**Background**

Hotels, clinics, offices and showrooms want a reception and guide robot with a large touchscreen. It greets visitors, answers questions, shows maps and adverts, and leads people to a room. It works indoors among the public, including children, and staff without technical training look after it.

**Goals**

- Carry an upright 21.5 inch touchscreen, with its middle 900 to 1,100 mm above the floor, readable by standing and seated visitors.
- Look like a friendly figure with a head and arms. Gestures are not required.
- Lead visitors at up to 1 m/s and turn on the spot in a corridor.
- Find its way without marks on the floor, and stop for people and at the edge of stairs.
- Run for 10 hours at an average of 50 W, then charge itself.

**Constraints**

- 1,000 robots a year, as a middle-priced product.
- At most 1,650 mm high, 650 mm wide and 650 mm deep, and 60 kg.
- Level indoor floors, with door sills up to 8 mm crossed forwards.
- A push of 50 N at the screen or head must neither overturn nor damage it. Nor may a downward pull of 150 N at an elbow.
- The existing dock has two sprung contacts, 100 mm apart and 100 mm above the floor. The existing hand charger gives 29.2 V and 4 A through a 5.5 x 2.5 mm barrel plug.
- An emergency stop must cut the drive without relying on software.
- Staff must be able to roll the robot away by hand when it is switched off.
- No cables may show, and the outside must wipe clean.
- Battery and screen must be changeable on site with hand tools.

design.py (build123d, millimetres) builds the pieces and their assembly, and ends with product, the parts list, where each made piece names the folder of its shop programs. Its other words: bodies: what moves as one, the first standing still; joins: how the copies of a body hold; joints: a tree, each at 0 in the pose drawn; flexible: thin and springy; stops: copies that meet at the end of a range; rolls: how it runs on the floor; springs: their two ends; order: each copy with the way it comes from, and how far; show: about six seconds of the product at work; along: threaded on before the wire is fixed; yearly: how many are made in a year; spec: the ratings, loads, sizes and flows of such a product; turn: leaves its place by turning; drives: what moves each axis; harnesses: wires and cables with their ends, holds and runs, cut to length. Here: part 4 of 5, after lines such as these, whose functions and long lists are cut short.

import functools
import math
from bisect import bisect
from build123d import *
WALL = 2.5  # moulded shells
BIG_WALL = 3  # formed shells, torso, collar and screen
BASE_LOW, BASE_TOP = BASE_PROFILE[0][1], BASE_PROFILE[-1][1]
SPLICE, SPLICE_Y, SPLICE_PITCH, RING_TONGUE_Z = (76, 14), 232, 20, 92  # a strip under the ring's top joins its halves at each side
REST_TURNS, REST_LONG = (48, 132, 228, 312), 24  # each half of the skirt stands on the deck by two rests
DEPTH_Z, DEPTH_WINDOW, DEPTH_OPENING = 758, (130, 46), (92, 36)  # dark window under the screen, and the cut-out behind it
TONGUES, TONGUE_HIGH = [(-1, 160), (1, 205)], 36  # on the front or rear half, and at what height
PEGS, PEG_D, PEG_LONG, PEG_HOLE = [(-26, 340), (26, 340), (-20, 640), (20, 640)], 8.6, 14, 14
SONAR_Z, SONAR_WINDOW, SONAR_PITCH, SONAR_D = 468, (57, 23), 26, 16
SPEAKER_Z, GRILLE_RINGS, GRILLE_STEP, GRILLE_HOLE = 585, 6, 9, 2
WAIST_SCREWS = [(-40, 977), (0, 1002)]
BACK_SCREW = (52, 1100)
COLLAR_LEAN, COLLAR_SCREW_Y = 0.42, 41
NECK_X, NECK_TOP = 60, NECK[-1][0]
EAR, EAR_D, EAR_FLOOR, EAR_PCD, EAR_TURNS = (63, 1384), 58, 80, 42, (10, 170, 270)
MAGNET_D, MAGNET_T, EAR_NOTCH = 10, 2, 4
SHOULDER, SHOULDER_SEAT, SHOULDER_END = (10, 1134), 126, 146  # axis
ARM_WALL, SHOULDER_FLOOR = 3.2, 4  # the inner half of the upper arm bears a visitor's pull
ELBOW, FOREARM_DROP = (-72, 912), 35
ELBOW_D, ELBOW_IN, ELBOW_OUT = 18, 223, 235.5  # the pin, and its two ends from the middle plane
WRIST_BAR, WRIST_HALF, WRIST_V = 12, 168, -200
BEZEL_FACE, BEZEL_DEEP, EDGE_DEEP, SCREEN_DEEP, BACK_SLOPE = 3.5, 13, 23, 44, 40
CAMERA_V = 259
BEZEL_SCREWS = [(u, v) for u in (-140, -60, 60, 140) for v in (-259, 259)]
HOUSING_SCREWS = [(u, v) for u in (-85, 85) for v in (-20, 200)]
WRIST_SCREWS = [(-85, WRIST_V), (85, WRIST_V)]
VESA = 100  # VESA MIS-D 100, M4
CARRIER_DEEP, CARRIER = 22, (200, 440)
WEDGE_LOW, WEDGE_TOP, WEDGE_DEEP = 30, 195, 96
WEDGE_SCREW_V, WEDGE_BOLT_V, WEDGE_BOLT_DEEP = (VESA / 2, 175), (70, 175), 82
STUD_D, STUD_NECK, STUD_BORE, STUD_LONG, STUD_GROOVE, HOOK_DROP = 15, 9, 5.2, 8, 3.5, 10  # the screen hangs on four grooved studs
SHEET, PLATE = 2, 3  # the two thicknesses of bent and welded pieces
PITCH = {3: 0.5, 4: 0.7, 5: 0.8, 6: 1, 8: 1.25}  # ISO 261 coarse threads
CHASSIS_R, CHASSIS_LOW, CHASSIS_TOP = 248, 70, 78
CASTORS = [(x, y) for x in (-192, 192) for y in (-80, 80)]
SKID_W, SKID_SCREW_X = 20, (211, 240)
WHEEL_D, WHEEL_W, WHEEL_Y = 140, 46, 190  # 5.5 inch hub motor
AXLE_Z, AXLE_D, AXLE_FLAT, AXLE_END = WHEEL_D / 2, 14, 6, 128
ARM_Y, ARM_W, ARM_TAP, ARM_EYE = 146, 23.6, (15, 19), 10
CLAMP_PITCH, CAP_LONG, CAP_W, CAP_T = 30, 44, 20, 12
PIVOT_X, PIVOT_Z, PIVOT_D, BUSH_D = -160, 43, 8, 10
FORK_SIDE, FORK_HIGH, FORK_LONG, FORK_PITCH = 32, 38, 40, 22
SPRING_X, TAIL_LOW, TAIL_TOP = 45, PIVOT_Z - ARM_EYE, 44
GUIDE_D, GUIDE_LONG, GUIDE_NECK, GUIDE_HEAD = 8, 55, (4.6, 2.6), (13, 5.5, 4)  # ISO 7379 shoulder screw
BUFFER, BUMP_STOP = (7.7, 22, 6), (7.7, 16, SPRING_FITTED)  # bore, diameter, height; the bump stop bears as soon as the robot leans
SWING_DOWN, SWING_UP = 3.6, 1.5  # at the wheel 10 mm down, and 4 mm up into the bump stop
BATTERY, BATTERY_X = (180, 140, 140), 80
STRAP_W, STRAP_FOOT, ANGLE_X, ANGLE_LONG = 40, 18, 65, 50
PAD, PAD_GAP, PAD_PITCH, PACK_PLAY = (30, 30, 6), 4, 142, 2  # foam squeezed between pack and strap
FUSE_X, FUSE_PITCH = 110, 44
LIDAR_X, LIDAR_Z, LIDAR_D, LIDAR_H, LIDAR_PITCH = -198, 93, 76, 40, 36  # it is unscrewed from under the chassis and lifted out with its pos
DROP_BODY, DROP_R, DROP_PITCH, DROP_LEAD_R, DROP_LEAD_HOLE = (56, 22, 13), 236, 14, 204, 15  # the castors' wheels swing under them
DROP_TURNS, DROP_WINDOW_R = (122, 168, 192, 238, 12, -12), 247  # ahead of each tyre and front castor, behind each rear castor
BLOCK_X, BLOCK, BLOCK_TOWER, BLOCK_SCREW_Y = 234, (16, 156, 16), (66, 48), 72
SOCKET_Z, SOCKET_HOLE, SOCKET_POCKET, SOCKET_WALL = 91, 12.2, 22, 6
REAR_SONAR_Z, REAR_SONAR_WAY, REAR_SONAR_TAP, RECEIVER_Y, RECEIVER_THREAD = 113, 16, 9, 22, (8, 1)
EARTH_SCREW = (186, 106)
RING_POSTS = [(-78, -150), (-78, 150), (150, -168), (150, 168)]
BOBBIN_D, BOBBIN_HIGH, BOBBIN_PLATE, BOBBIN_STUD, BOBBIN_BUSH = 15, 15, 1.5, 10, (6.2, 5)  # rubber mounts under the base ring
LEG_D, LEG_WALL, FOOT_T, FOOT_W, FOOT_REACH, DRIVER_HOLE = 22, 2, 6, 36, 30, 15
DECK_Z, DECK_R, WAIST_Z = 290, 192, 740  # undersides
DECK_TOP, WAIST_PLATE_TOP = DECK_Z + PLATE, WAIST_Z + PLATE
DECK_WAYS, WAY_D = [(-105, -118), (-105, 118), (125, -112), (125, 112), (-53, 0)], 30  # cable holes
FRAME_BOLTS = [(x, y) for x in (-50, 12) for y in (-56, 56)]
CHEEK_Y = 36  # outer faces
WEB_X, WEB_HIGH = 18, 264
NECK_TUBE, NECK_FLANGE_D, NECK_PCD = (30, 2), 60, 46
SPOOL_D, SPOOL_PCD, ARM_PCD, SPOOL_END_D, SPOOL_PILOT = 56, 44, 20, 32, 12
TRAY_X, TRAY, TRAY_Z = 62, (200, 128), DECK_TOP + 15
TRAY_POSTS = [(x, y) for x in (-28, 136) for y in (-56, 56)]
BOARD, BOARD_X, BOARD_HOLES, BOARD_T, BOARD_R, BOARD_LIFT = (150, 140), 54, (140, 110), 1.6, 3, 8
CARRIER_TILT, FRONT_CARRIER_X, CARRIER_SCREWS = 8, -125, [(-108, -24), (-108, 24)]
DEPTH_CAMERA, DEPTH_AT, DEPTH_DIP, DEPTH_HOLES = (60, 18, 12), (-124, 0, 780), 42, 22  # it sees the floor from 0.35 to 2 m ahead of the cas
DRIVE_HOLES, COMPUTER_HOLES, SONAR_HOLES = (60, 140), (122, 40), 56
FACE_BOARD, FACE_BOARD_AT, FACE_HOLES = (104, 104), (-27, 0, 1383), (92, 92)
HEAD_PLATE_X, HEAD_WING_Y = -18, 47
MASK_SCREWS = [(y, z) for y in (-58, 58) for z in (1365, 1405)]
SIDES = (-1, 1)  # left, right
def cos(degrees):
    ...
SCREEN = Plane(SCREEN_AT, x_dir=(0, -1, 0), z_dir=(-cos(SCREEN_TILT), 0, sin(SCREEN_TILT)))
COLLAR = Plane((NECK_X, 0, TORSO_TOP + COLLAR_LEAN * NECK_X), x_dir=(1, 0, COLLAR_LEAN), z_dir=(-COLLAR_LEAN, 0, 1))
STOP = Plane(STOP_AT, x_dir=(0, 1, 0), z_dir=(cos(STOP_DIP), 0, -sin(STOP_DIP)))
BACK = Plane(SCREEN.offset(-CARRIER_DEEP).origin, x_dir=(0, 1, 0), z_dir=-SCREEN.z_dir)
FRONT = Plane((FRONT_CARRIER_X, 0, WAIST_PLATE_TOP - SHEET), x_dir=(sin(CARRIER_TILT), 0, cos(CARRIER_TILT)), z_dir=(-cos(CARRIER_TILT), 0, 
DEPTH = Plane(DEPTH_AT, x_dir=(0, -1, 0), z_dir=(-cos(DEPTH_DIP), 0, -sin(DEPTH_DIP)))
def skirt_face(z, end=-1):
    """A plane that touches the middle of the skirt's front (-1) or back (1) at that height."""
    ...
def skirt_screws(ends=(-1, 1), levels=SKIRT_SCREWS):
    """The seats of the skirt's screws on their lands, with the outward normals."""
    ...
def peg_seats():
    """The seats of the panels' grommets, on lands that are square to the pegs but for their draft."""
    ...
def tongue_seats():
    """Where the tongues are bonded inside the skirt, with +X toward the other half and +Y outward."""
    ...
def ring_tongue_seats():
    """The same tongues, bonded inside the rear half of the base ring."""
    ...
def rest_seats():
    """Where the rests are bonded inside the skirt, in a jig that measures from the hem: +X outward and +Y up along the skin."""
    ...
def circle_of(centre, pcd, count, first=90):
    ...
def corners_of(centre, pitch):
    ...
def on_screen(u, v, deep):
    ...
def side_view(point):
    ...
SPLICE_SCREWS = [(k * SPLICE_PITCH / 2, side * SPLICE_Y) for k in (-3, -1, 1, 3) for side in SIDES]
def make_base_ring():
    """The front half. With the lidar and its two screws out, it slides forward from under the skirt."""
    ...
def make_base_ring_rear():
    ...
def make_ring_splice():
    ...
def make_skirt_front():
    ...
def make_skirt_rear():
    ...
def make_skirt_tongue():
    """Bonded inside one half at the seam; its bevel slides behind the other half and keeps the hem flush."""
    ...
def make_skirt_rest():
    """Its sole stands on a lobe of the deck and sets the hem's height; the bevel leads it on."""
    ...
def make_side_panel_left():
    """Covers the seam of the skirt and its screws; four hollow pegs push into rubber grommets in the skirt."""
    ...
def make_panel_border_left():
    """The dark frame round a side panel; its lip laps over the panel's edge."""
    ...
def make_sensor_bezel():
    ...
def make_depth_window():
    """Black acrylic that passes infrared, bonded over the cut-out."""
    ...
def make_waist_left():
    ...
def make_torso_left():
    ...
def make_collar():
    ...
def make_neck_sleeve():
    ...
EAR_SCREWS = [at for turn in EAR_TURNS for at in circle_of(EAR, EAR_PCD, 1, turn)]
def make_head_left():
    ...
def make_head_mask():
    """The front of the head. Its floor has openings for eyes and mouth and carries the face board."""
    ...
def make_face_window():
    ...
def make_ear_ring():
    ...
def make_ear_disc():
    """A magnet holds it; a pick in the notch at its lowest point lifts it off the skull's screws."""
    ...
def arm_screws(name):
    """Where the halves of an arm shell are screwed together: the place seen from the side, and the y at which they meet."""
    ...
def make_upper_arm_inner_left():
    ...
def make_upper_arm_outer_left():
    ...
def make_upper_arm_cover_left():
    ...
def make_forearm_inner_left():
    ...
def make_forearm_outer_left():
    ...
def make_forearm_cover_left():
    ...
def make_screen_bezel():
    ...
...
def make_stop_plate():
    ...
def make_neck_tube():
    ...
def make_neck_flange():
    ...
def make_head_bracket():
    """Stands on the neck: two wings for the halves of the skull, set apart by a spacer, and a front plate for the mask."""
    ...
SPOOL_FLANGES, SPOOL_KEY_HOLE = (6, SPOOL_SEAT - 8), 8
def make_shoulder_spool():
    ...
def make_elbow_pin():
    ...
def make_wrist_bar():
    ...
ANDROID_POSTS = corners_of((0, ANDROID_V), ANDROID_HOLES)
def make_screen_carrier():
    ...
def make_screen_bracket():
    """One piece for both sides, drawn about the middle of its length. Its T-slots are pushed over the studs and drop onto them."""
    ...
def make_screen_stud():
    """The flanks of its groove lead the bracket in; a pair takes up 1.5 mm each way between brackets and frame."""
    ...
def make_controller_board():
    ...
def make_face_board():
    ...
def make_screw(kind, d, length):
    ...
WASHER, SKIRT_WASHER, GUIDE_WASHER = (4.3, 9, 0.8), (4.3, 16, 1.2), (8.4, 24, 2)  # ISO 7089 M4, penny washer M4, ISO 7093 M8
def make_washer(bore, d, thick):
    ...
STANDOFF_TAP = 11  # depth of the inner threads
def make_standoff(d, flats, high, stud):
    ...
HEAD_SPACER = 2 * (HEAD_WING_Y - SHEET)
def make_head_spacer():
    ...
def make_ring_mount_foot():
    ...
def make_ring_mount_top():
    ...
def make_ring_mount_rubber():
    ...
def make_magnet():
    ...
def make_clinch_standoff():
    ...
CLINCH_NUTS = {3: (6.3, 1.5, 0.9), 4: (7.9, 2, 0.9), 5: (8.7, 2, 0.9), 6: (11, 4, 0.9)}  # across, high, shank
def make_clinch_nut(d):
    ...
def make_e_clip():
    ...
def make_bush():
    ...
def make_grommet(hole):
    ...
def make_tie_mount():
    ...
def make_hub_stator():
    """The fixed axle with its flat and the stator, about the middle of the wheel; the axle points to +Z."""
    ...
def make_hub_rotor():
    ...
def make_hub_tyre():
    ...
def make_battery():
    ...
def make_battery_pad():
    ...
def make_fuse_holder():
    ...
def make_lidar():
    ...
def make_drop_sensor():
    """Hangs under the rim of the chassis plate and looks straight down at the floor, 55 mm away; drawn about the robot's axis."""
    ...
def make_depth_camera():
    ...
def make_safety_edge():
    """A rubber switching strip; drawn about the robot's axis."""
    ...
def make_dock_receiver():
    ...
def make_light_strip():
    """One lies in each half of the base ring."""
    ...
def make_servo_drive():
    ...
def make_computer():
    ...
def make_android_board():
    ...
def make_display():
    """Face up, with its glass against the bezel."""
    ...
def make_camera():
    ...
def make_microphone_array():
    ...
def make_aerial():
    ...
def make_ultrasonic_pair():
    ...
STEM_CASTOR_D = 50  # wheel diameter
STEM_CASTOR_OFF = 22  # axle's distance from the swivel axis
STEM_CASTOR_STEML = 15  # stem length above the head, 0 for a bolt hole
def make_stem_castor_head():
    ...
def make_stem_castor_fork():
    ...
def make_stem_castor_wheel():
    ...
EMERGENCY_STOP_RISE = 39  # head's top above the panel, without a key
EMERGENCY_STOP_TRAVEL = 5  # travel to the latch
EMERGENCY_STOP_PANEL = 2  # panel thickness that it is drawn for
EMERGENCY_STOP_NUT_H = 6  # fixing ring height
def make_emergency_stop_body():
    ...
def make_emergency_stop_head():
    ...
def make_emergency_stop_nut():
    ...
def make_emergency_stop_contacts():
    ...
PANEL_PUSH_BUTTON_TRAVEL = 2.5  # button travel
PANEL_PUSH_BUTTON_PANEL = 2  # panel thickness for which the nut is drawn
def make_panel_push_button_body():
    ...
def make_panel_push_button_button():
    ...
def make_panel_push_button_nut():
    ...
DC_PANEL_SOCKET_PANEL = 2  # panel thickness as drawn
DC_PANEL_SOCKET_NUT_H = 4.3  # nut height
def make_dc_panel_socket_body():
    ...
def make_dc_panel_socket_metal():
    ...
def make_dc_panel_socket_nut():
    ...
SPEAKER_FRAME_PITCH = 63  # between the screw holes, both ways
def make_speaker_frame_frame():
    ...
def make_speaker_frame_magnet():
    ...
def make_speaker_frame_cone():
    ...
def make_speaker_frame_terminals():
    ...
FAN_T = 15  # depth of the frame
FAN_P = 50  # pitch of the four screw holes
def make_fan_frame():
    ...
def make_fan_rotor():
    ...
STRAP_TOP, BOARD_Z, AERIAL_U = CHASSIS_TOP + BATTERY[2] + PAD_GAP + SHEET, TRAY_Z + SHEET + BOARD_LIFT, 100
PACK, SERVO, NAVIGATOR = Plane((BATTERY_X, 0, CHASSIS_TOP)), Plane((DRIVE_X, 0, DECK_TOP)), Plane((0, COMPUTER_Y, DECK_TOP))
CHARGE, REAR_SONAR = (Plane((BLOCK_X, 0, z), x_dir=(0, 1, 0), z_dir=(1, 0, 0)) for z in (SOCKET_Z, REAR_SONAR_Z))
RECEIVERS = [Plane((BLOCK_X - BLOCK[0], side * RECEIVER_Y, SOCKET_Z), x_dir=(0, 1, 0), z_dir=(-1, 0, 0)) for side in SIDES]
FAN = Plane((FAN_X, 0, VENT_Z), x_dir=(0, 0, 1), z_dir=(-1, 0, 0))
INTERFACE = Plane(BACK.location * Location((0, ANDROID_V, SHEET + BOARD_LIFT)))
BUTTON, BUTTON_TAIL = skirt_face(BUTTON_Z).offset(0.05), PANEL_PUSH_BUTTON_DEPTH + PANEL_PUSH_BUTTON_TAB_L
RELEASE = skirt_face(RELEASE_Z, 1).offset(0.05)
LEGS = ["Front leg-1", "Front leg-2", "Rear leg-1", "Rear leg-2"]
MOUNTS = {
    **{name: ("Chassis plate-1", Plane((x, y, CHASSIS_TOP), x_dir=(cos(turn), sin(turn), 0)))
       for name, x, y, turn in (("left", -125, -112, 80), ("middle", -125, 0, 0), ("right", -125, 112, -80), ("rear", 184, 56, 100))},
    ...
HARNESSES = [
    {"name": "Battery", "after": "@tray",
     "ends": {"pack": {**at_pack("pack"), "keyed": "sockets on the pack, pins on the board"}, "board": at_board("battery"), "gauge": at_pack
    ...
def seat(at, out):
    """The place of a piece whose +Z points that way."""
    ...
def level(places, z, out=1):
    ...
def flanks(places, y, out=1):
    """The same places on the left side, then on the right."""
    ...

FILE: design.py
def upon(plane, places, z):
    return [plane.location * Location((x, y, z)) for x, y in places]


WRIST_GRIP = SCREEN_DEEP + WRIST_BAR + WASHER[2] - CARRIER_DEEP
STUDS = [side_view(on_screen(0, v, WEDGE_BOLT_DEEP)) for v in WEDGE_BOLT_V]
RING_SEATS, BOBBIN_LOW = level(RING_POSTS[:2], BASE_TOP + SHEET) + level(RING_POSTS[2:], BASE_TOP), BASE_TOP - BIG_WALL - BOBBIN_HIGH
# Machine screws, studs, standoffs and castor stems go in with a locking patch on their threads.
# name: standard, diameter, length, places
SCREWS = {
    "Fork screw": ("ISO7380", 5, 10, level(FORK_SCREWS, CHASSIS_LOW - PLATE, -1)),
    "Axle screw": ("ISO4762", 5, 25, level([(end * CLAMP_PITCH / 2, side * ARM_Y) for side in SIDES for end in SIDES], AXLE_Z + AXLE_FLAT + CAP_T)),
    "Skid screw": ("ISO7380", 5, 25, level(SKID_SCREWS, CHASSIS_TOP)),
    "Front ring screw": ("ISO7380", 4, 10, [place * Location((0, 0, WASHER[2])) for place in RING_SEATS[:2]]),
    "Rear ring screw": ("ISO7380", 4, 8, [place * Location((0, 0, WASHER[2])) for place in RING_SEATS[2:]]),
    "Splice screw": ("ISO7380", 4, 8, level(SPLICE_SCREWS, BASE_TOP)),
    "Drop sensor screw": ("ISO7380", 3, 20, level(DROP_SCREWS, CHASSIS_LOW - DROP_BODY[2], -1)),
    "Lidar screw": ("ISO7380", 3, 16, level(LIDAR_SCREWS, CHASSIS_LOW, -1)),
    "Battery screw": ("ISO7380", 4, 8, level(BATTERY_SCREWS, CHASSIS_TOP + SHEET)),
    "Fuse screw": ("ISO7380", 3, 8, level(FUSE_SCREWS, STRAP_TOP + 3)),
    "Block screw": ("ISO4762", 4, 25, level(BLOCK_SCREWS, CHASSIS_TOP + BLOCK[2] + WASHER[2])),
    "Contact screw": ("ISO7380", 4, 25, level(CONTACT_SCREWS, CONTACT_TOP)),
    "Lug screw": ("ISO7380", 4, 8, level(LUG_SCREWS, CONTACT_TOP)),
    "Earth screw": ("ISO7380", 4, 6, level([EARTH_SCREW], CHASSIS_TOP)),
    "Rear ultrasonic screw": ("ISO7380", 3, 10, upon(REAR_SONAR, circle_of((0, 0), SONAR_HOLES, 2, 0), 3)),
    "Foot bolt": ("ISO4762", 8, 16, level(FOOT_BOLTS, CHASSIS_TOP + FOOT_T)),
    "Deck screw": ("ISO7380", 4, 10, level(DRIVE_SCREWS, DECK_TOP + 3)),
    "Tray screw": ("ISO7380", 4, 8, level(TRAY_POSTS, TRAY_Z + SHEET)),
    "Board screw": ("ISO7380", 3, 6, level(BOARD_POSTS, BOARD_Z + BOARD_T)),
    "Fan screw": ("ISO7380", 4, 20, upon(FAN, corners_of((0, 0), (FAN_P, FAN_P)), FAN_T)),
    "Speaker screw": ("ISO7380", 3, 6, upon(on_carrier(SPEAKER_Z), corners_of((0, 0), (SPEAKER_FRAME_PITCH,) * 2), 0.8)),
    "Ultrasonic screw": ("ISO7380", 3, 8, upon(on_carrier(SONAR_Z), circle_of((0, 0), SONAR_HOLES, 2, 0), 3)),
    "Carrier screw": ("ISO7380", 4, 10, level(CARRIER_SCREWS, DEPTH_FOOT_Z + SHEET)),
    "Depth camera screw": ("ISO7380", 3, 6, [place * Location((0, 0, 0), (180, 0, 0)) for place in upon(DEPTH, circle_of((0, 0), DEPTH_HOLES, 2, 0), -DEPTH_CAMERA[2] - SHEET)]),
    "Frame bolt": ("ISO4762", 6, 12, level(FRAME_BOLTS, WAIST_PLATE_TOP + PLATE)),
    "Spool screw": ("ISO4762", 4, 12, flanks(circle_of(SHOULDER, SPOOL_PCD, 4), CHEEK_Y + SPOOL_FLANGES[0])),
    "VESA screw": ("ISO7380", 4, 10, upon(BACK, [(side * VESA / 2, -VESA / 2) for side in SIDES], SHEET) + upon(BACK, [(side * VESA / 2, VESA / 2) for side in SIDES], 2 * SHEET)),
    "Bracket screw": ("ISO7380", 4, 8, upon(BACK, [(side * VESA / 2, WEDGE_SCREW_V[1]) for side in SIDES], 2 * SHEET)),
    "Android screw": ("ISO7380", 3, 6, upon(BACK, ANDROID_POSTS, SHEET + BOARD_LIFT + BOARD_T)),
    "Bezel screw": ("TAPPING", 2.9, 9.5, upon(BACK, BEZEL_SCREWS, BEZEL_DEEP + WALL - CARRIER_DEEP)),
    "Housing screw": ("ISO7380", 4, 8, upon(BACK, HOUSING_SCREWS, SHEET + WALL)),
    "Wrist bar screw": ("ISO4762", 4, 40, upon(BACK, WRIST_SCREWS, WRIST_GRIP)),
    "Screen bolt": ("ISO7380", 5, 16, flanks(STUDS, CHEEK_Y + STUD_LONG)),
    "Skirt screw": ("ISO7380", 4, 10, [seat(point + normal * SKIRT_WASHER[2], normal) for point, normal in skirt_screws()]),
    "Waist screw": ("ISO7380", 4, 8, flanks(WAIST_SCREWS, CHEEK_Y + WALL)),
    "Back screw": ("ISO7380", 4, 8, flanks([BACK_SCREW], CHEEK_Y + WALL)),
    "Torso screw": ("ISO7380", 4, 10, flanks(circle_of(SHOULDER, SPOOL_PCD, 4, 45), SHOULDER_SEAT + WALL)),
    "Collar screw": ("ISO7380", 4, 10, upon(COLLAR, [(0, side * COLLAR_SCREW_Y) for side in SIDES], BIG_WALL)),
    "Neck screw": ("ISO7380", 4, 10, level(circle_of((NECK_X, 0), NECK_PCD, 4, 45), NECK_TOP + SHEET)),
    "Face board screw": ("TAPPING", 2.9, 8, upon(Plane.YZ, corners_of(FACE_BOARD_AT[1:], FACE_HOLES), FACE_BOARD_AT[0] + BOARD_T)),
    "Mask screw": ("TAPPING", 2.9, 9.5, upon(Plane.YZ, MASK_SCREWS, HEAD_PLATE_X + SHEET)),
    "Spacer screw": ("ISO7380", 4, 8, flanks([EAR], HEAD_WING_Y)),
    "Ear screw": ("ISO7380", 3, 8, flanks(EAR_SCREWS, HEAD_WING_Y + WALL)),
    "Wrist screw": ("ISO7380", 5, 12, flanks([side_view(on_screen(0, WRIST_V, SCREEN_DEEP + WRIST_BAR / 2))], WRIST_HALF + WALL)),
    "Inner elbow screw": ("ISO7380", 5, 8, flanks([ELBOW], ELBOW_IN - WALL, -1)),
    "Outer elbow screw": ("ISO7380", 5, 8, flanks([ELBOW], ELBOW_OUT + WALL)),
    "Shoulder screw": ("ISO7380", 4, 12, flanks(circle_of(SHOULDER, ARM_PCD, 4, 45), SHOULDER_END + SHOULDER_FLOOR)),
    "Forearm screw": ("TAPPING", 2.9, 9.5, [flanks([at], WALL - y)[k] for k in (0, 1) for at, y in arm_screws("forearm")]),
    "Upper arm screw": ("TAPPING", 2.9, 9.5, [flanks([at], WALL - y)[k] for k in (0, 1) for at, y in arm_screws("upper arm")]),
}
# name: thread, across flats, height, stud, grams, places
STANDOFFS = {
    "Ring post": (4, 7, BOBBIN_LOW - CHASSIS_TOP, 8, 14, level(RING_POSTS, CHASSIS_TOP)),
    "Tray post": (4, 7, TRAY_Z - DECK_TOP, 8, 5.4, level(TRAY_POSTS, DECK_TOP)),
    "Lidar post": (3, 5.5, LIDAR_Z - CHASSIS_TOP, 5, 3.1, level(LIDAR_SCREWS, LIDAR_Z, -1)),
}


# what goes into self-clinching nuts: the sheets that hold them, and the grip from the head to the sheet's far face
CHEEKS = ["Cheek-1", "Cheek-2"]
CLINCHED = {
    "Fuse screw": (["Battery strap-1"], 3 + SHEET),
    "Deck screw": (["Deck-1"], 3 + PLATE), "Tray post": (["Deck-1"], PLATE), "Fan screw": (["Tray-1"], FAN_T + SHEET),
    "Speaker screw": (["Front carrier-1"], 0.8 + SHEET), "Ultrasonic screw": (["Front carrier-1"], 3 + SHEET),
    "Carrier screw": (["Waist plate-1"], 2 * SHEET + PLATE), "Frame bolt": (["Waist plate-1"], 2 * PLATE), "Skirt screw": (["Deck-1", "Waist plate-1"] * 2, SKIRT_WASHER[2] + BIG_WALL + PLATE),
    "Spool screw": (CHEEKS, SPOOL_FLANGES[0] + PLATE), "Screen bolt": (CHEEKS, STUD_LONG + PLATE), "Waist screw": (CHEEKS, WALL + PLATE), "Back screw": (CHEEKS, WALL + PLATE),
    "Bracket screw": (["Screen carrier-1"], 2 * SHEET), "Housing screw": (["Screen carrier-1"], WALL + SHEET), "Wrist bar screw": (["Screen carrier-1"], WRIST_GRIP),
    "Collar screw": (["Shoulder plate-1"], BIG_WALL + PLATE), "Neck screw": (["Neck flange-1"], SHEET + WALL + PLATE), "Ear screw": (["Head bracket-1"], WALL + SHEET),
}


@functools.cache
def nut_seats(d):
    """The self-clinching nuts of one thread, as (sheet, place)."""
    seats = []
    for name, (sheets, grip) in CLINCHED.items():
        size, *_, places = SCREWS[name][1:] if name in SCREWS else STANDOFFS[name]
        seats += [(sheets[k * len(sheets) // len(places)], place * Location((0, 0, -grip), (180, 0, 0))) for k, place in enumerate(places) if size == d]
    return seats


def placed(places, piece):
    return [place * piece for place in places]


def screws(name):
    return placed(SCREWS[name][3], make_screw(*SCREWS[name][:3]))


def clinch_nuts(d):
    return placed([place for _, place in nut_seats(d)], make_clinch_nut(d))


def standoffs(name):
    return placed(STANDOFFS[name][5], make_standoff(*STANDOFFS[name][:4]))


if __name__ == "__main__":
    here = Location()
    castors = [Location((x, y, CHASSIS_LOW)) for x, y in CASTORS]
    hubs = [Plane((0, side * WHEEL_Y, AXLE_Z), x_dir=(side, 0, 0), z_dir=(0, -side, 0)).location for side in SIDES]
    pivot, guide_head = [(PIVOT_X, PIVOT_Z)], TAIL_TOP + GUIDE_LONG - GUIDE_WASHER[2]
    speaker = on_carrier(SPEAKER_Z).location
    assembly = Compound(children=[
        Location((0, 0, CHASSIS_LOW)) * make_chassis_plate(),  # Chassis plate-1
        *placed(castors, make_stem_castor_head()),  # Castor head
        *placed(castors, make_stem_castor_fork()),  # Castor fork
        *placed(castors, make_stem_castor_wheel()),  # Castor wheel
        *placed([Location((PIVOT_X, side * ARM_Y, CHASSIS_LOW), (180, 0, 0)) for side in SIDES], make_pivot_fork()),  # Pivot fork
        *placed([Location((0, side * ARM_Y, AXLE_Z)) for side in SIDES], make_swing_arm()),  # Swing arm
        *placed([seat((PIVOT_X, side * ARM_Y + end * ARM_W / 2, PIVOT_Z), (0, end, 0)) for side in SIDES for end in SIDES], make_bush()),  # Pivot bush
        *placed(flanks(pivot, ARM_Y - FORK_SIDE / 2), make_pivot_pin()),  # Pivot pin
        *placed(flanks(pivot, ARM_Y - FORK_SIDE / 2 + PIN_GRIP), make_e_clip()),  # Pivot clip
        *placed([Location((0, side * ARM_Y, AXLE_Z + AXLE_FLAT + CAP_T)) for side in SIDES], make_axle_cap()),  # Axle cap
        *placed(hubs, make_hub_stator()),  # Hub motor stator
        *placed(hubs, make_hub_rotor()),  # Hub motor rotor
        *placed(hubs, make_hub_tyre()),  # Tyre
        *placed(level(GUIDES, TAIL_TOP), make_spring_guide()),  # Spring guide
        *placed(level(GUIDES, TAIL_TOP), make_spring()),  # Spring
        *placed(level(GUIDES, guide_head), make_washer(*GUIDE_WASHER)),  # Guide washer
        *placed(level(GUIDES, guide_head - BUFFER[2]), make_washer(*BUFFER)),  # Buffer
        *placed(level(GUIDES, TAIL_TOP), make_washer(*BUMP_STOP)),  # Bump stop
        *placed([Location((0, 0, 0), turn) * Plane.XZ.offset(-SKID_W / 2).location for turn in (180, 0)], make_skid()),  # Skid
        *placed([Location((0, 0, CHASSIS_LOW), turn) for turn in (180, 0)], make_safety_edge()),  # Safety edge
        *placed(drop_places(), make_drop_sensor()),  # Drop sensor
        Location((LIDAR_X, 0, LIDAR_Z)) * make_lidar(),  # Lidar-1
        PACK.location * make_battery(),  # Battery-1
        *placed([Location((ANGLE_X, side * BATTERY[1] / 2, CHASSIS_TOP), side * 90) for side in SIDES], make_battery_angle()),  # Battery angle
        *placed(level(circle_of((BATTERY_X, 0), PAD_PITCH, 2, 0), CHASSIS_TOP + BATTERY[2]), make_battery_pad()),  # Battery pad
        Location((BATTERY_X, 0, STRAP_TOP - SHEET)) * make_battery_strap(),  # Battery strap-1
        Location((PACK_STOP_X, 0, CHASSIS_TOP), 180) * make_battery_stop(),  # Battery stop-1
        Location((FUSE_X, 0, STRAP_TOP)) * make_fuse_holder(),  # Fuse holder-1
        Location((BLOCK_X, 0, CHASSIS_TOP)) * make_contact_block(),  # Contact block-1
        *placed([Location((x, y, CONTACT_TOP)) for x, y in CONTACTS], make_charge_contact()),  # Charge contact
        *placed([plane.location for plane in RECEIVERS], make_dock_receiver()),  # Dock receiver
        CHARGE.location * make_dc_panel_socket_body(),  # Charge socket-1
        CHARGE.location * make_dc_panel_socket_metal(),  # Charge socket tags-1
        CHARGE.offset(DC_PANEL_SOCKET_PANEL - SOCKET_WALL).location * make_dc_panel_socket_nut(),  # Charge socket nut-1
        here * make_base_ring(),  # Base ring-1
        here * make_base_ring_rear(),  # Base ring rear-1
        *placed([Location((0, side * SPLICE_Y, BASE_TOP - BIG_WALL - PLATE)) for side in SIDES], make_ring_splice()),  # Ring splice
        *placed(level(RING_POSTS, BOBBIN_LOW), make_ring_mount_foot()),  # Ring mount foot
        *placed(level(RING_POSTS, BOBBIN_LOW), make_ring_mount_rubber()),  # Ring mount rubber
        *placed(level(RING_POSTS, BOBBIN_LOW), make_ring_mount_top()),  # Ring mount top
        *placed(RING_SEATS, make_washer(*WASHER)),  # Ring washer
        *placed(level(BLOCK_SCREWS, CHASSIS_TOP + BLOCK[2]), make_washer(*WASHER)),  # Block washer
        *placed([Location((0, 0, 0), turn) for turn in (180, 0)], make_light_strip()),  # Light strip
        Location((0, 0, BASE_TOP)) * make_slot_ceiling(),  # Slot ceiling-1
        *placed([Location((foot.X, foot.Y, CHASSIS_TOP), turn) for (foot, _), turn in zip(leg_ends(), FOOT_TURNS)], make_frame_foot()),  # Frame foot
        *placed([leg_place(0), leg_place(1)], make_front_leg()),  # Front leg
        *placed([leg_place(2), leg_place(3)], make_rear_leg()),  # Rear leg
        Location((0, 0, DECK_Z)) * make_deck(),  # Deck-1
        Location((0, 0, WAIST_Z)) * make_waist_plate(),  # Waist plate-1
        *placed(level(DECK_WAYS, DECK_Z), make_grommet(WAY_D)),  # Deck grommet
        Location((*TRUNK_WAY, WAIST_PLATE_TOP)) * make_grommet(TRUNK_WAY_D),  # Waist grommet-1
        *placed([plane.location for _, plane in MOUNTS.values()], make_tie_mount()),  # Tie mount
        SERVO.location * make_servo_drive(),  # Servo drive-1
        NAVIGATOR.location * make_computer(),  # Navigation computer-1
        Location((0, 0, TRAY_Z)) * make_tray(),  # Tray-1
        *placed(level(BOARD_POSTS, TRAY_Z), make_clinch_standoff()),  # Board post
        Location((BOARD_X, 0, BOARD_Z)) * make_controller_board(),  # Controller board-1
        FAN.location * make_fan_frame(),  # Fan frame-1
        FAN.location * make_fan_rotor(),  # Fan rotor-1
        FRONT.location * make_front_carrier(),  # Front carrier-1
        Location((0, 0, DEPTH_FOOT_Z)) * make_depth_bracket(),  # Depth bracket-1
        DEPTH.location * make_depth_camera(),  # Depth camera-1
        speaker * make_speaker_frame_frame(),  # Speaker frame-1
        speaker * make_speaker_frame_magnet(),  # Speaker magnet-1
        speaker * make_speaker_frame_cone(),  # Speaker cone-1
        speaker * make_speaker_frame_terminals(),  # Speaker terminals-1
        *placed([on_carrier(SONAR_Z).location, REAR_SONAR.location], make_ultrasonic_pair()),  # Ultrasonic pair
        Location((0, 0, WAIST_PLATE_TOP)) * make_foot_plate(),  # Foot plate-1
        *placed([Plane.XZ.offset(y).location for y in (CHEEK_Y - PLATE, -CHEEK_Y)], make_cheek()),  # Cheek
        Plane((WEB_X, 0, WAIST_PLATE_TOP + PLATE), x_dir=(0, 1, 0), z_dir=(1, 0, 0)).location * make_web(),  # Web-1
        COLLAR.offset(-PLATE).location * make_shoulder_plate(),  # Shoulder plate-1
        STOP.offset(-PLATE).location * make_stop_plate(),  # Stop plate-1
        Location(COLLAR.origin) * make_neck_tube(),  # Neck tube-1
        Location((NECK_X, 0, NECK_TOP - WALL - PLATE)) * make_neck_flange(),  # Neck flange-1
        *placed(flanks([SHOULDER], CHEEK_Y), make_shoulder_spool()),  # Shoulder spool
        *placed(flanks(STUDS, CHEEK_Y), make_screen_stud()),  # Screen stud
        STOP.location * make_emergency_stop_body(),  # Stop button body-1
        STOP.location * make_emergency_stop_head(),  # Stop button head-1
        STOP.offset(EMERGENCY_STOP_PANEL - PLATE).location * make_emergency_stop_nut(),  # Stop button nut-1
        STOP.location * make_emergency_stop_contacts(),  # Stop button contacts-1
        SCREEN.location * make_screen_bezel(),  # Screen bezel-1
        SCREEN.location * make_screen_housing(),  # Screen housing-1
        SCREEN.location * make_display(),  # Touch display-1
        *placed(upon(SCREEN, [(0, CAMERA_V)], -BEZEL_FACE), make_camera()),  # Camera
        *placed(upon(SCREEN, [(0, -CAMERA_V)], -BEZEL_FACE), make_microphone_array()),  # Microphone array
        *placed(upon(SCREEN, [(-side * AERIAL_U, CAMERA_V) for side in SIDES], -BEZEL_FACE), make_aerial()),  # Aerial
        BACK.location * make_screen_carrier(),  # Screen carrier-1
        *placed(upon(BACK, ANDROID_POSTS, 0), make_clinch_standoff()),  # Android post
        *placed([BACK.location * Location((0, (WEDGE_LOW + WEDGE_TOP) / 2, SHEET), turn) for turn in (180, 0)], make_screen_bracket()),  # Screen bracket
        INTERFACE.location * make_android_board(),  # Android board-1
        *placed(upon(SCREEN, [(0, WRIST_V)], -SCREEN_DEEP - WRIST_BAR / 2), make_wrist_bar()),  # Wrist bar
        *placed(upon(BACK, WRIST_SCREWS, WRIST_GRIP - WASHER[2]), make_washer(*WASHER)),  # Wrist washer
        here * make_skirt_front(),  # Skirt front-1
        here * make_skirt_rear(),  # Skirt rear-1
        *placed([plane.location for plane in tongue_seats() + ring_tongue_seats()], make_skirt_tongue()),  # Skirt tongue
        *placed([plane.location for plane in rest_seats()], make_skirt_rest()),  # Skirt rest
        skirt_face(DEPTH_Z).location * make_depth_window(),  # Depth window-1
        *placed([seat(*at) for at in skirt_screws()], make_washer(*SKIRT_WASHER)),  # Skirt washer
        *placed([seat(point - normal * BIG_WALL, normal) for point, normal in peg_seats()], make_grommet(PEG_HOLE)),  # Panel grommet
        sonar_face().location * make_sensor_bezel(),  # Sensor bezel-1
        BUTTON.location * make_panel_push_button_body(),  # Power button body-1
        BUTTON.location * make_panel_push_button_button(),  # Power button-1
        BUTTON.offset(PANEL_PUSH_BUTTON_PANEL - BIG_WALL - 0.5).location * make_panel_push_button_nut(),  # Power button nut-1
        RELEASE.location * make_panel_push_button_body(),  # Release button body-1
        RELEASE.location * make_panel_push_button_button(),  # Release button-1
        RELEASE.offset(PANEL_PUSH_BUTTON_PANEL - BIG_WALL - 0.5).location * make_panel_push_button_nut(),  # Release button nut-1
        COLLAR.location * make_collar(),  # Collar-1
        here * make_neck_sleeve(),  # Neck sleeve-1
        Location((NECK_X, 0, NECK_TOP)) * make_head_bracket(),  # Head bracket-1
        seat((EAR[0], -HEAD_SPACER / 2, EAR[1]), (0, 1, 0)) * make_head_spacer(),  # Head spacer-1
        here * make_head_mask(),  # Head mask-1
        here * make_face_window(),  # Face window-1
        Plane(FACE_BOARD_AT, x_dir=(0, -1, 0), z_dir=(-1, 0, 0)).offset(-BOARD_T).location * make_face_board(),  # Face board-1
        *placed(flanks([EAR], EAR_FLOOR), make_ear_ring()),  # Ear ring
        *placed([Plane((EAR[0], side * EAR_FLOOR, EAR[1]), x_dir=(0, 0, -1), z_dir=(0, side, 0)).location for side in SIDES], make_ear_disc()),  # Ear disc
        *placed(flanks([EAR], EAR_FLOOR - 2 * MAGNET_T) + flanks([EAR], EAR_FLOOR - MAGNET_T), make_magnet()),  # Ear magnet
        *placed(flanks([ELBOW], ELBOW_IN), make_elbow_pin()),  # Elbow pin
        here * make_side_panel_left(),  # Side panel left-1
        here * make_side_panel_right(),  # Side panel right-1
        here * make_panel_border_left(),  # Panel border left-1
        here * make_panel_border_right(),  # Panel border right-1
        here * make_waist_left(),  # Waist left-1
        here * make_waist_right(),  # Waist right-1
        here * make_torso_left(),  # Torso left-1
        here * make_torso_right(),  # Torso right-1
        here * make_head_left(),  # Head left-1
        here * make_head_right(),  # Head right-1
        here * make_upper_arm_inner_left(),  # Upper arm inner left-1
        here * make_upper_arm_inner_right(),  # Upper arm inner right-1
        here * make_upper_arm_outer_left(),  # Upper arm outer left-1
        here * make_upper_arm_outer_right(),  # Upper arm outer right-1
        here * make_upper_arm_cover_left(),  # Upper arm cover left-1
        here * make_upper_arm_cover_right(),  # Upper arm cover right-1
        here * make_forearm_inner_left(),  # Forearm inner left-1
        here * make_forearm_inner_right(),  # Forearm inner right-1
        here * make_forearm_outer_left(),  # Forearm outer left-1
        here * make_forearm_outer_right(),  # Forearm outer right-1
        here * make_forearm_cover_left(),  # Forearm cover left-1
        here * make_forearm_cover_right(),  # Forearm cover right-1
        *clinch_nuts(3),  # Clinch nut M3
        *clinch_nuts(4),  # Clinch nut M4
        *clinch_nuts(5),  # Clinch nut M5
        *clinch_nuts(6),  # Clinch nut M6
        *standoffs("Ring post"),  # Ring post
        *standoffs("Tray post"),  # Tray post
        *standoffs("Lidar post"),  # Lidar post
        *screws("Fork screw"),  # Fork screw
        *screws("Axle screw"),  # Axle screw
        *screws("Skid screw"),  # Skid screw
        *screws("Front ring screw"),  # Front ring screw
        *screws("Rear ring screw"),  # Rear ring screw
        *screws("Splice screw"),  # Splice screw
        *screws("Drop sensor screw"),  # Drop sensor screw
        *screws("Lidar screw"),  # Lidar screw
        *screws("Battery screw"),  # Battery screw
        *screws("Fuse screw"),  # Fuse screw
        *screws("Block screw"),  # Block screw
        *screws("Contact screw"),  # Contact screw
        *screws("Lug screw"),  # Lug screw
        *screws("Earth screw"),  # Earth screw
        *screws("Rear ultrasonic screw"),  # Rear ultrasonic screw
        *screws("Foot bolt"),  # Foot bolt
        *screws("Deck screw"),  # Deck screw
        *screws("Tray screw"),  # Tray screw
        *screws("Board screw"),  # Board screw
        *screws("Fan screw"),  # Fan screw
        *screws("Speaker screw"),  # Speaker screw
        *screws("Ultrasonic screw"),  # Ultrasonic screw
        *screws("Carrier screw"),  # Carrier screw
        *screws("Depth camera screw"),  # Depth camera screw
        *screws("Frame bolt"),  # Frame bolt
        *screws("Spool screw"),  # Spool screw
        *screws("VESA screw"),  # VESA screw
        *screws("Bracket screw"),  # Bracket screw
        *screws("Android screw"),  # Android screw
        *screws("Bezel screw"),  # Bezel screw
        *screws("Housing screw"),  # Housing screw
        *screws("Wrist bar screw"),  # Wrist bar screw
        *screws("Screen bolt"),  # Screen bolt
        *screws("Skirt screw"),  # Skirt screw
        *screws("Waist screw"),  # Waist screw
        *screws("Back screw"),  # Back screw
        *screws("Torso screw"),  # Torso screw
        *screws("Collar screw"),  # Collar screw
        *screws("Neck screw"),  # Neck screw
        *screws("Face board screw"),  # Face board screw
        *screws("Mask screw"),  # Mask screw
        *screws("Spacer screw"),  # Spacer screw
        *screws("Ear screw"),  # Ear screw
        *screws("Wrist screw"),  # Wrist screw
        *screws("Inner elbow screw"),  # Inner elbow screw

        *screws("Outer elbow screw"),  # Outer elbow screw
        *screws("Shoulder screw"),  # Shoulder screw
        *screws("Forearm screw"),  # Forearm screw
        *screws("Upper arm screw"),  # Upper arm screw
    ])


# ================================================================ Product
WHITE, BLACK, SILVER, GREY, DARK = "#f1f1f3 paint", "black plastic", "#9d9ea6 paint", "#777b7c paint", "#38393b paint"
FRAME_COAT = "dark grey paint"
HANDS = ("left", "right")
SKIRTS = {-1: "Skirt front-1", 1: "Skirt rear-1"}
RING_TONGUES = ["Skirt tongue-5", "Skirt tongue-6"]
PAIRS = {"Side panel": WHITE, "Panel border": DARK, "Waist": SILVER, "Torso": WHITE, "Head": WHITE, "Upper arm inner": WHITE, "Upper arm outer": WHITE,
         "Upper arm cover": GREY, "Forearm inner": WHITE, "Forearm outer": WHITE, "Forearm cover": GREY}
ABOVE, BELOW, AHEAD, BEHIND = (0, 0, 1), (0, 0, -1), (-1, 0, 0), (1, 0, 0)


def made(material, finish, *names):
    return {name: {"folder": name.lower().replace(" ", "_"), "material": material, "finish": finish} for name in names}


def bought(what, material, finish, grams, threads=(), **more):
    return {"bought": what, "material": material, "finish": finish, "grams": grams, **({"threads": list(threads)} if threads else {}), **more}


def thread(d, z0, z1, at=(0, 0), male=False, pitch=None):
    return {"male": male, "d": d, "pitch": pitch or PITCH[d], "from": [*at, z0], "to": [*at, z1]}


def every(name, count=None):
    return [f"{name}-{k + 1}" for k in range(count or len({**SCREWS, **STANDOFFS}[name][-1]))]


def on_side(name, k):
    """The screws of that name on the left (1) or the right (2)."""
    copies = every(name)
    return copies[:len(copies) // 2] if k == 1 else copies[len(copies) // 2:]


def put(copies, way=None, travel=30):
    step = {"put": [copies] if isinstance(copies, str) else copies}
    return step if way is None else {**step, "from": list(way), "travel": travel}


def group(name, steps, way, travel, lift=None):
    fitting = put("@" + name, way, travel) if lift is None else {"put": ["@" + name], "path": [list(lift), [travel * c for c in way]]}
    return [{"group": name, "steps": steps}, fitting]


NUTS = [(f"Clinch nut M{d}-{k}", sheet, Plane(place).z_dir) for d in CLINCH_NUTS for k, (sheet, place) in enumerate(nut_seats(d), 1)]


def clinch_steps(sheet):
    """A sheet piece, and its nuts pressed in."""
    sides = {}
    for copy, holder, way in NUTS:
        if holder == sheet:
            sides.setdefault(tuple(round(c, 5) + 0 for c in way), []).append(copy)
    return [put(sheet), *[put(copies, way, 10) for way, copies in sides.items()]]


def with_nuts(sheet, way, travel=30):
    return group(sheet.lower(), clinch_steps(sheet), way, travel)


def skirt_steps(end):
    """A half of the skirt on the bench, with its grommets, tongues and rests."""
    return [put(SKIRTS[end]), *[put(f"Panel grommet-{k}", normal, 15) for k, (point, normal) in enumerate(peg_seats(), 1) if point.X * end > 0],
            *[put(f"Skirt tongue-{k}", -plane.y_dir, 15) for k, plane in enumerate(tongue_seats(), 1) if plane.origin.X * end > 0],
            *[put(f"Skirt rest-{k}", -plane.x_dir, 20) for k, plane in enumerate(rest_seats(), 1) if plane.origin.X * end > 0]]


def skirt_screw_steps(end):
    return [put(f"Skirt {piece}-{k}", normal) for k, (point, normal) in enumerate(skirt_screws(), 1) if point.X * end > 0 for piece in ("washer", "screw")]


def mount_steps(piece):
    return [put(f"Tie mount-{k}", plane.z_dir, 20) for k, (copy, plane) in enumerate(MOUNTS.values(), 1) if copy.startswith(piece)]


def suspension_steps(k, hand, out):
    return [
        put(f"Pivot fork-{k}", BELOW), put(on_side("Fork screw", k), BELOW, 50),
        *group(f"{hand} drive", [
            put(f"Swing arm-{k}"), put(f"Pivot bush-{2 * k - 1}", (0, -1, 0)), put(f"Pivot bush-{2 * k}", (0, 1, 0)),
            put([f"Hub motor stator-{k}", f"Hub motor rotor-{k}", f"Tyre-{k}"], out, 50), put(f"Axle cap-{k}", ABOVE), put(on_side("Axle screw", k), ABOVE)], BELOW, 120),
        put(f"Pivot pin-{k}", -out, 45), put(f"Pivot clip-{k}", AHEAD, 14), put([f"Spring-{k}", f"Bump stop-{k}"], BEHIND),
        *group(f"{hand} guide", [put(f"Spring guide-{k}"), put(f"Guide washer-{k}", BELOW, 70), put(f"Buffer-{k}", BELOW, 70)], ABOVE, 60)]


def shell_steps(k, hand, out):
    return [
        put(f"Waist {hand}-1", out, 200), put(on_side("Waist screw", k), out, 80),
        put(f"Torso {hand}-1", out, 200), put(on_side("Torso screw", k) + on_side("Back screw", k), out, 120)]


def arm_steps(k, hand, out):
    return [
        put(f"Head {hand}-1", out, 110), put(on_side("Ear screw", k), out, 60), put(f"Ear magnet-{k}", out), put(f"Ear ring-{k}", out),
        *group(f"{hand} ear", [put(f"Ear disc-{k}"), put(f"Ear magnet-{k + 2}", -out)], out, 30),
        put(f"Forearm inner {hand}-1", out), put(f"Wrist screw-{k}", out, 50),
        *group(f"{hand} elbow", [put(f"Forearm outer {hand}-1"), put(f"Elbow pin-{k}", out), put(f"Inner elbow screw-{k}", -out, 40)], out, 50),
        put(on_side("Forearm screw", k), out, 60), put(f"Forearm cover {hand}-1", out, 40),
        put(f"Upper arm inner {hand}-1", out, 60), put(on_side("Shoulder screw", k) + [f"Outer elbow screw-{k}"], out, 80),
        put(f"Upper arm outer {hand}-1", out, 60), put(on_side("Upper arm screw", k), out, 70), put(f"Upper arm cover {hand}-1", out)]


BOTH = [(1, "left", Vector(0, -1, 0)), (2, "right", Vector(0, 1, 0))]
CASTOR = "swivel castor, stem or bolt hole 50 x 18, M8 x 15, 40 kg"
RING_MOUNT = "rubber-metal bobbin, type B (one stud, one tapped hole), 15 x 15, M4"
HUB_MOTOR = "brushless hub servo motor 5.5 inch, 24 V 100 W, 4 N m, Hall sensors and 1024 line encoder"
STOP_BUTTON = "emergency stop button 22 mm, 40 mm head, twist release, 2 NC"
PUSH_BUTTON = "panel push button 16 mm, momentary, flush, 3 A, lit 24 V"
CHARGE_SOCKET = "DC barrel socket DC-099, panel 5.5 x 2.5, M12, 30 V 10 A"
SPEAKER = "full-range loudspeaker 78 x 78 x 34, 4 ohm, 10 W"
AXIAL_FAN = "axial fan 60 x 60 x 15, 12 V, 28 m3/h"

product = {
    "name": "Reception and guide robot with 21.5 inch touchscreen",
    "yearly": 1000,
    "pieces": {
        **made("ABS", WHITE, "Base ring", "Base ring rear", "Skirt front", "Skirt rear", "Head mask"),
        **{name: piece for pair, finish in PAIRS.items() for name, piece in made("ABS", finish, *[f"{pair} {hand}" for hand in HANDS]).items()},
        **made("PC-ABS", WHITE, "Screen bezel", "Screen housing"),
        **made("ABS", DARK, "Collar"), **made("ABS", SILVER, "Neck sleeve"), **made("ABS", BLACK, "Sensor bezel"), **made("ABS", "white plastic", "Skirt tongue", "Skirt rest"),
        **made("acrylic", "#0a0809 plastic", "Face window", "Depth window"), **made("acrylic", "#66666b plastic", "Ear ring"), **made("acrylic", "#dedaf0 plastic", "Ear disc"),
        **made("aluminium 6061-T6", "aluminium", "Swing arm", "Axle cap", "Shoulder spool", "Elbow pin", "Wrist bar"),
        **made("aluminium 5052-H32", WHITE, "Slot ceiling"), **made("aluminium 6063-T6", "aluminium", "Pivot fork"),
        **made("mild steel S235", FRAME_COAT, "Frame foot", "Front leg", "Rear leg", "Deck", "Waist plate", "Foot plate", "Cheek", "Web", "Shoulder plate", "Stop plate", "Neck tube", "Neck flange"),
        **made("mild steel S235", "zinc steel", "Chassis plate", "Ring splice"),
        **made("steel DC01", "zinc steel", "Battery strap", "Battery stop", "Tray", "Front carrier", "Depth bracket", "Screen carrier", "Screen bracket", "Head bracket"),
        **made("stainless steel 304", "stainless steel", "Battery angle"),
        **made("stainless steel 303", "stainless steel", "Pivot pin", "Screen stud"), **made("spring steel", "blackened steel", "Spring"),
        **made("acetal (POM)", BLACK, "Contact block", "Skid"), **made("brass C360", "nickel", "Charge contact"),
        **made("FR4", "green", "Controller board"), **made("FR4", "black", "Face board"),
        **{name: {"bought": f"{kind} {'' if kind == 'TAPPING' else 'M'}{d}x{length}", "finish": "zinc steel"} for name, (kind, d, length, _) in SCREWS.items()},
        **{name: bought(f"male-female hexagon standoff M{d} x {high} + {stud}, {flats} across flats, brass", "brass", "brass", grams,
                        [thread(d, -1.5 * PITCH[d], -stud, male=True), thread(d, high, high - STANDOFF_TAP)]) for name, (d, flats, high, stud, grams, _) in STANDOFFS.items()},
        **{name: {"bought": f"STANDOFF M3x{SHEET + BOARD_LIFT}"} for name in ("Board post", "Android post")},
        **{f"Clinch nut M{d}": {"bought": f"CLINCH M{d}"} for d in (3, 4, 5, 6)},
        **{name: {"bought": "ISO7089 M4"} for name in ("Wrist washer", "Ring washer", "Block washer")},
        "Pivot clip": {"bought": "DIN6799 6", "flexible": True}, "Ear magnet": {"bought": f"MAGNET {MAGNET_D}x{MAGNET_T}"},
        "Skirt washer": bought("large or penny washer M4, 16 x 1.2, zinc steel", "zinc steel", "zinc steel", 1.75),
        "Guide washer": bought("large or penny washer ISO7093 M8, 24 x 2, zinc steel", "zinc steel", "zinc steel", 6.2),
        "Spring guide": bought("shoulder screw ISO 7379 8 x 55, M6", "steel", "blackened steel", 29, [thread(6, -GUIDE_NECK[1], TAIL_LOW - TAIL_TOP, male=True)]),
        "Head spacer": bought(f"female-female hexagon standoff M4 x {HEAD_SPACER}, 7 across flats, brass", "brass", "brass", 30,
                              [thread(4, 0, STANDOFF_TAP), thread(4, HEAD_SPACER, HEAD_SPACER - STANDOFF_TAP)]),
        "Ring mount foot": bought(RING_MOUNT, "zinc steel", "zinc steel", 2.9, [thread(4, 0, -BOBBIN_STUD, male=True)]),
        "Ring mount top": bought(RING_MOUNT, "zinc steel", "zinc steel", 2.3, [thread(4, BOBBIN_HIGH, BOBBIN_HIGH - BOBBIN_BUSH[1])]),
        "Ring mount rubber": bought(RING_MOUNT, "rubber", "black rubber", 2.4),
        "Pivot bush": bought("flanged plain bush 8 x 10 x 10, flange 15, plastic", "filled pa6 with solid lubricant", "dark grey plastic", 0.55),
        "Buffer": bought("rubber washer 7.7 x 22 x 6", "rubber", "black rubber", 2.4),
        "Bump stop": bought("hollow rubber spring 7.7 x 16 x 26, 80 Shore A", "rubber", "black rubber", 4.8),
        "Battery pad": bought("self-adhesive EPDM foam pad 30 x 30 x 6", "foam", "black rubber", 1),
        "Deck grommet": bought("rubber grommet for a 30 mm hole, 30 x 24, 3 mm panel", "rubber", "black rubber", 4),
        "Waist grommet": bought("rubber grommet for a 40 mm hole, 40 x 34, 3 mm panel", "rubber", "black rubber", 6),
        "Panel grommet": bought("rubber grommet for a 14 mm hole, 14 x 8, 3 mm panel", "rubber", "black rubber", 1.3),
        "Tie mount": bought("self-adhesive cable tie mount 19 x 19", "pa6", "white plastic", 0.8),
        "Castor head": bought(CASTOR, "zinc steel", "zinc steel", 34, [thread(8, 0, STEM_CASTOR_STEML, male=True)]),
        "Castor fork": bought(CASTOR, "zinc steel", "zinc steel", 57), "Castor wheel": bought(CASTOR, "rubber", "grey", 32),
        "Hub motor stator": bought(HUB_MOTOR, "steel", "steel", 1350), "Hub motor rotor": bought(HUB_MOTOR, "aluminium", "aluminium", 1150),
        "Tyre": bought(HUB_MOTOR, "rubber", "black rubber", 280),
        "Battery": bought("LiFePO4 battery pack 25.6 V 24 Ah with protection board, thermistor and SMBus gauge", "ABS", "#2b4f9e plastic", 5800),
        "Fuse holder": bought("blade fuse holder with 15 A fuse, 32 V", "pa6", BLACK, 18),
        "Lidar": bought("single-plane lidar 905 nm, 20 m, USB, 5 V 2 W", "PC", BLACK, 190, [thread(3, 0, 6, at) for at in corners_of((0, 0), (LIDAR_PITCH, LIDAR_PITCH))]),
        "Drop sensor": bought("infrared drop sensor 5 V 0.1 W", "ABS", BLACK, 25),
        "Depth camera": bought("USB stereo depth camera, 68 x 44 degrees, 0.3 to 3 m, 5 V 2 W", "aluminium", "black paint", 30,
                               [thread(3, -DEPTH_CAMERA[2], 6 - DEPTH_CAMERA[2], at) for at in circle_of((0, 0), DEPTH_HOLES, 2, 0)]),
        "Safety edge": bought("pressure-sensitive safety edge 8 x 8.5 x 590, self-adhesive, with 8k2 end resistor", "rubber", "black rubber", 37),
        "Dock receiver": bought("infrared receiver 38 kHz in an M8 x 1 barrel, 5 V", "ABS", BLACK, 1.5, [thread(RECEIVER_THREAD[0], 0, 4 - BLOCK[0], male=True, pitch=RECEIVER_THREAD[1])]),
        "Ultrasonic pair": bought("ultrasonic range sensor 40 kHz, 5 V 0.1 W", "ABS", "#2a2a2c plastic", 15),
        "Light strip": bought("blue LED strip in silicone 8 x 2.5, self-adhesive, 12 V 2 W", "silicone", "#3b5bff plastic", 22),
        "Servo drive": bought("two-channel hub motor servo drive 24 V, 15 A a channel, RS-485", "aluminium", "black paint", 430),
        "Navigation computer": bought("fanless navigation computer with inertial sensor, 12 V 8 W", "aluminium", "aluminium", 420),
        "Android board": bought("Android board 4 GB, 32 GB, with Wi-Fi and audio amplifier, 12 V 5 W", "FR4", "green", 80),
        "Touch display": bought("21.5 inch capacitive touch display module 1920 x 1080, VESA 100, 12 V 16 W", "glass and steel", "#22344f plastic", 3400,
                                [thread(4, -CARRIER_DEEP, 9 - CARRIER_DEEP, at) for at in corners_of((0, 0), (VESA, VESA))]),
        "Camera": bought("USB camera module 2 megapixel, 5 V 0.7 W", "FR4", BLACK, 5),
        "Microphone array": bought("USB array of four microphones on a rubber pad, 5 V 0.3 W", "FR4", BLACK, 9),
        "Aerial": bought("self-adhesive Wi-Fi aerial with U.FL lead", "FR4", BLACK, 2),
        "Stop button body": bought(STOP_BUTTON, "pa6", BLACK, 14, [thread(22, -13, -0.5, male=True, pitch=1.5)]),
        "Stop button head": bought(STOP_BUTTON, "pa6", "red plastic", 14), "Stop button contacts": bought(STOP_BUTTON, "pa6", "grey plastic", 28),
        "Stop button nut": bought(STOP_BUTTON, "pa6", "grey plastic", 4, [thread(22, -EMERGENCY_STOP_PANEL - EMERGENCY_STOP_NUT_H, -EMERGENCY_STOP_PANEL, pitch=1.5)]),
        **{f"{button} button{part}": piece for button in ("Power", "Release") for part, piece in (
            (" body", bought(PUSH_BUTTON, "stainless steel 304", "stainless steel", 13.7, [thread(16, 0, -15, male=True, pitch=1)])),
            ("", bought(PUSH_BUTTON, "stainless steel 304", "stainless steel", 2.3)),
            (" nut", bought(PUSH_BUTTON, "nickel brass", "nickel", 2.4, [thread(16, -PANEL_PUSH_BUTTON_PANEL, -PANEL_PUSH_BUTTON_PANEL - 3, pitch=1)])))},
        "Charge socket": bought(CHARGE_SOCKET, "pa6, glass-filled", BLACK, 2, [thread(12, -14, 0, male=True, pitch=1)]),
        "Charge socket tags": bought(CHARGE_SOCKET, "brass, nickel-plated", "nickel", 0.55),
        "Charge socket nut": bought(CHARGE_SOCKET, "brass, nickel-plated", "nickel", 2, [thread(12, -DC_PANEL_SOCKET_PANEL - DC_PANEL_SOCKET_NUT_H, -DC_PANEL_SOCKET_PANEL, pitch=1)]),
        "Speaker frame": bought(SPEAKER, "zinc steel", "zinc steel", 112), "Speaker magnet": bought(SPEAKER, "hard ferrite", "black ferrite", 62),
        "Speaker cone": bought(SPEAKER, "paper", "black paper", 3, flexible=True), "Speaker terminals": bought(SPEAKER, "tinned brass on fibre board", "tin", 0.5),
        "Fan frame": bought(AXIAL_FAN, "pbt, glass-filled", BLACK, 24.4), "Fan rotor": bought(AXIAL_FAN, "pbt, glass-filled", "dark grey plastic", 16.8),
    },
    "bodies": {
        "chassis": ["Chassis plate-1"],
        **{f"{hand} swing arm": [f"Swing arm-{k}", f"Axle cap-{k}", f"Hub motor stator-{k}", f"Pivot bush-{2 * k - 1}", f"Pivot bush-{2 * k}", *on_side("Axle screw", k),
                                 f"Spring guide-{k}", f"Guide washer-{k}", f"Buffer-{k}", f"Bump stop-{k}"] for k, hand, _ in BOTH},
        **{f"{hand} wheel": [f"Hub motor rotor-{k}", f"Tyre-{k}"] for k, hand, _ in BOTH},
        **{f"castor {part} {k}": [f"Castor {part}-{k}"] for k in (1, 2, 3, 4) for part in ("fork", "wheel")},
        "stop button": ["Stop button head-1"], "power button": ["Power button-1"], "release button": ["Release button-1"], "fan": ["Fan rotor-1"],
    },
    "joins": [
        *[[leg, other, "weld"] for k, leg in enumerate(LEGS) for other in (f"Frame foot-{k + 1}", "Deck-1", "Waist plate-1")],
        *[[cheek, other, "weld"] for cheek in every("Cheek", 2) for other in ("Foot plate-1", "Web-1", "Shoulder plate-1", "Stop plate-1")],
        ["Web-1", "Foot plate-1", "weld"], ["Neck tube-1", "Shoulder plate-1", "weld"], ["Neck tube-1", "Neck flange-1", "weld"],
        *[[f"Pivot bush-{2 * k - j}", f"Swing arm-{k}", "press"] for k in (1, 2) for j in (0, 1)],
        # nuts and standoffs are self-clinching: the sheet flows into a groove in them
        *[[nut, sheet, "press"] for nut, sheet, _ in NUTS],
        *[[post, plate, "press"] for name, plate in (("Board post", "Tray-1"), ("Android post", "Screen carrier-1")) for post in every(name, 4)],
        *[[f"{rubber}-{k}", f"Spring guide-{k}", "press"] for k in (1, 2) for rubber in ("Buffer", "Bump stop")],
        # a push fit in rubber; the panel pulls off again by hand
        *[[f"Side panel {HANDS[k // len(PEGS)]}-1", copy, "press"] for k, copy in enumerate(every("Panel grommet", 2 * len(PEGS)))],
        *[[f"Skirt tongue-{2 * k + j}", SKIRTS[end], "glue"] for k, (end, _) in enumerate(TONGUES) for j in (1, 2)],
        *[[tongue, "Base ring rear-1", "glue"] for tongue in RING_TONGUES],
        *[[f"Skirt rest-{k}", SKIRTS[1 if cos(turn) > 0 else -1], "glue"] for k, turn in enumerate(REST_TURNS, 1)],
        # the oval covers lie on adhesive tape and peel off to bare the screws
        *[[f"{trim} {hand}-1", f"{shell} {hand}-1", "glue"] for hand in HANDS
          for trim, shell in (("Panel border", "Side panel"), ("Upper arm cover", "Upper arm outer"), ("Forearm cover", "Forearm outer"))],
        *[[f"{trim}-{k}", f"Head {hand}-1", "glue"] for k, hand, _ in BOTH for trim in ("Ear ring", "Ear magnet")],
        *[join for k in (1, 2) for join in ([f"Ear magnet-{k + 2}", f"Ear disc-{k}", "glue"], [f"Ear magnet-{k + 2}", f"Ear magnet-{k}", "magnet"])],
        *[[edge, "Chassis plate-1", "glue"] for edge in every("Safety edge", 2)],
        *[[unit, "Screen bezel-1", "glue"] for unit in ("Camera-1", "Microphone array-1", "Aerial-1", "Aerial-2")],
        *[[f"Tie mount-{k}", copy, "glue"] for k, (copy, _) in enumerate(MOUNTS.values(), 1)],
        *[[pad, "Battery-1", "glue"] for pad in every("Battery pad", 2)],
        ["Face window-1", "Head mask-1", "glue"], ["Sensor bezel-1", "Skirt front-1", "glue"], ["Depth window-1", "Skirt front-1", "glue"],
        ["Light strip-1", "Base ring-1", "glue"], ["Light strip-2", "Base ring rear-1", "glue"],
    ],
    "joints": [
        # below 0 the wheel follows a dip; a level floor stops it at 0
        *[{"name": f"{hand} suspension", "type": "hinge", "on": "chassis", "moves": f"{hand} swing arm", "at": [PIVOT_X, out.Y * ARM_Y, PIVOT_Z], "axis": [0, -1, 0],
           "range": [-SWING_DOWN, SWING_UP]} for _, hand, out in BOTH],
        *[{"name": f"{hand} wheel", "type": "hinge", "on": f"{hand} swing arm", "moves": f"{hand} wheel", "at": [0, out.Y * WHEEL_Y, AXLE_Z], "axis": [0, -1, 0]} for _, hand, out in BOTH],
        *[{"name": f"castor swivel {k}", "type": "hinge", "on": "chassis", "moves": f"castor fork {k}", "at": [x, y, CHASSIS_LOW], "axis": [0, 0, 1]} for k, (x, y) in enumerate(CASTORS, 1)],
        *[{"name": f"castor wheel {k}", "type": "hinge", "on": f"castor fork {k}", "moves": f"castor wheel {k}", "at": [x + STEM_CASTOR_OFF, y, STEM_CASTOR_D / 2], "axis": [0, -1, 0]}
          for k, (x, y) in enumerate(CASTORS, 1)],
        {"name": "stop button", "type": "slide", "on": "chassis", "moves": "stop button", "at": STOP.offset(EMERGENCY_STOP_RISE).origin, "axis": -STOP.z_dir, "range": [0, EMERGENCY_STOP_TRAVEL]},
        {"name": "power button", "type": "slide", "on": "chassis", "moves": "power button", "at": BUTTON.origin, "axis": -BUTTON.z_dir, "range": [0, PANEL_PUSH_BUTTON_TRAVEL]},
        {"name": "release button", "type": "slide", "on": "chassis", "moves": "release button", "at": RELEASE.origin, "axis": -RELEASE.z_dir, "range": [0, PANEL_PUSH_BUTTON_TRAVEL]},
        {"name": "fan", "type": "hinge", "on": "chassis", "moves": "fan", "at": FAN.origin, "axis": FAN.z_dir},
    ],
    "stops": [{"joint": f"{hand} suspension", "at": at, "between": [f"{rubber}-{k}", "Chassis plate-1"]} for k, hand, _ in BOTH for at, rubber in ((-SWING_DOWN, "Buffer"), (SWING_UP, "Bump stop"))],
    "springs": [{"copy": f"Spring-{k}", "from": [f"{hand} swing arm", [*GUIDES[k - 1], TAIL_TOP]], "to": ["chassis", [*GUIDES[k - 1], CHASSIS_LOW]]} for k, hand, _ in BOTH],
    # 820 degrees a second are 1 m/s, from which it stops in 0.45 m; the depth camera sees a stair's edge 2 m ahead.
    # In reverse, and on floor that the camera has not seen, it keeps to 0.3 m/s and stops in 32 mm, within the lead of the drop sensors.
    "drives": [{"joint": f"{hand} wheel", "by": [f"Hub motor stator-{k}", f"Hub motor rotor-{k}"], "rated": 4, "peak": 12, "speed": 820} for k, hand, _ in BOTH],
    "rolls": {"along": AHEAD, "wheels": [*[[f"{hand} wheel", f"Tyre-{k}"] for k, hand, _ in BOTH], *[[f"castor wheel {k}", f"Castor wheel-{k}"] for k in (1, 2, 3, 4)]]},
    "harnesses": HARNESSES,
    "order": [
        put("Chassis plate-1"),
        *[step for side in BOTH for step in suspension_steps(*side)],
        *[put([f"Castor {part}-{k}" for part in ("head", "fork", "wheel")], BELOW) for k in (1, 2, 3, 4)],
        put(every("Skid", 2), BELOW), put(every("Skid screw"), ABOVE), put("Safety edge-1", AHEAD), put("Safety edge-2", BEHIND),
        put(every("Drop sensor", len(DROP_TURNS)), BELOW), put(every("Drop sensor screw"), BELOW, 45), *mount_steps("Chassis plate"),
        put("Earth screw-1", ABOVE),
        *group("charging", [
            put("Contact block-1"), put(["Charge socket-1", "Charge socket tags-1", "Ultrasonic pair-2"], BEHIND), put(every("Rear ultrasonic screw"), BEHIND),
            put("Charge socket nut-1", AHEAD), put(every("Dock receiver", 2), AHEAD),
            put(every("Charge contact", 2), ABOVE, 40), put(every("Contact screw") + every("Lug screw"), ABOVE, 50)], ABOVE, 40),
        put(every("Block washer", 2), ABOVE), put(every("Block screw"), ABOVE, 60),
        put([*every("Battery angle", 2), "Battery stop-1"], ABOVE), put(every("Battery screw")[:-1], ABOVE), put(every("Ring post"), ABOVE),
        *[put([f"Ring mount {part}-{k}" for part in ("foot", "rubber", "top")], ABOVE) for k in (1, 2, 3, 4)],
        *group("lower frame", [
            *clinch_steps("Deck-1"), *[put(leg, (top - foot).normalized(), 240) for leg, (foot, top) in zip(LEGS, leg_ends())],
            put(every("Frame foot", 4), BELOW), *with_nuts("Waist plate-1", ABOVE)], ABOVE, 180), *[put(bolt, ABOVE, 260) for bolt in every("Foot bolt")],
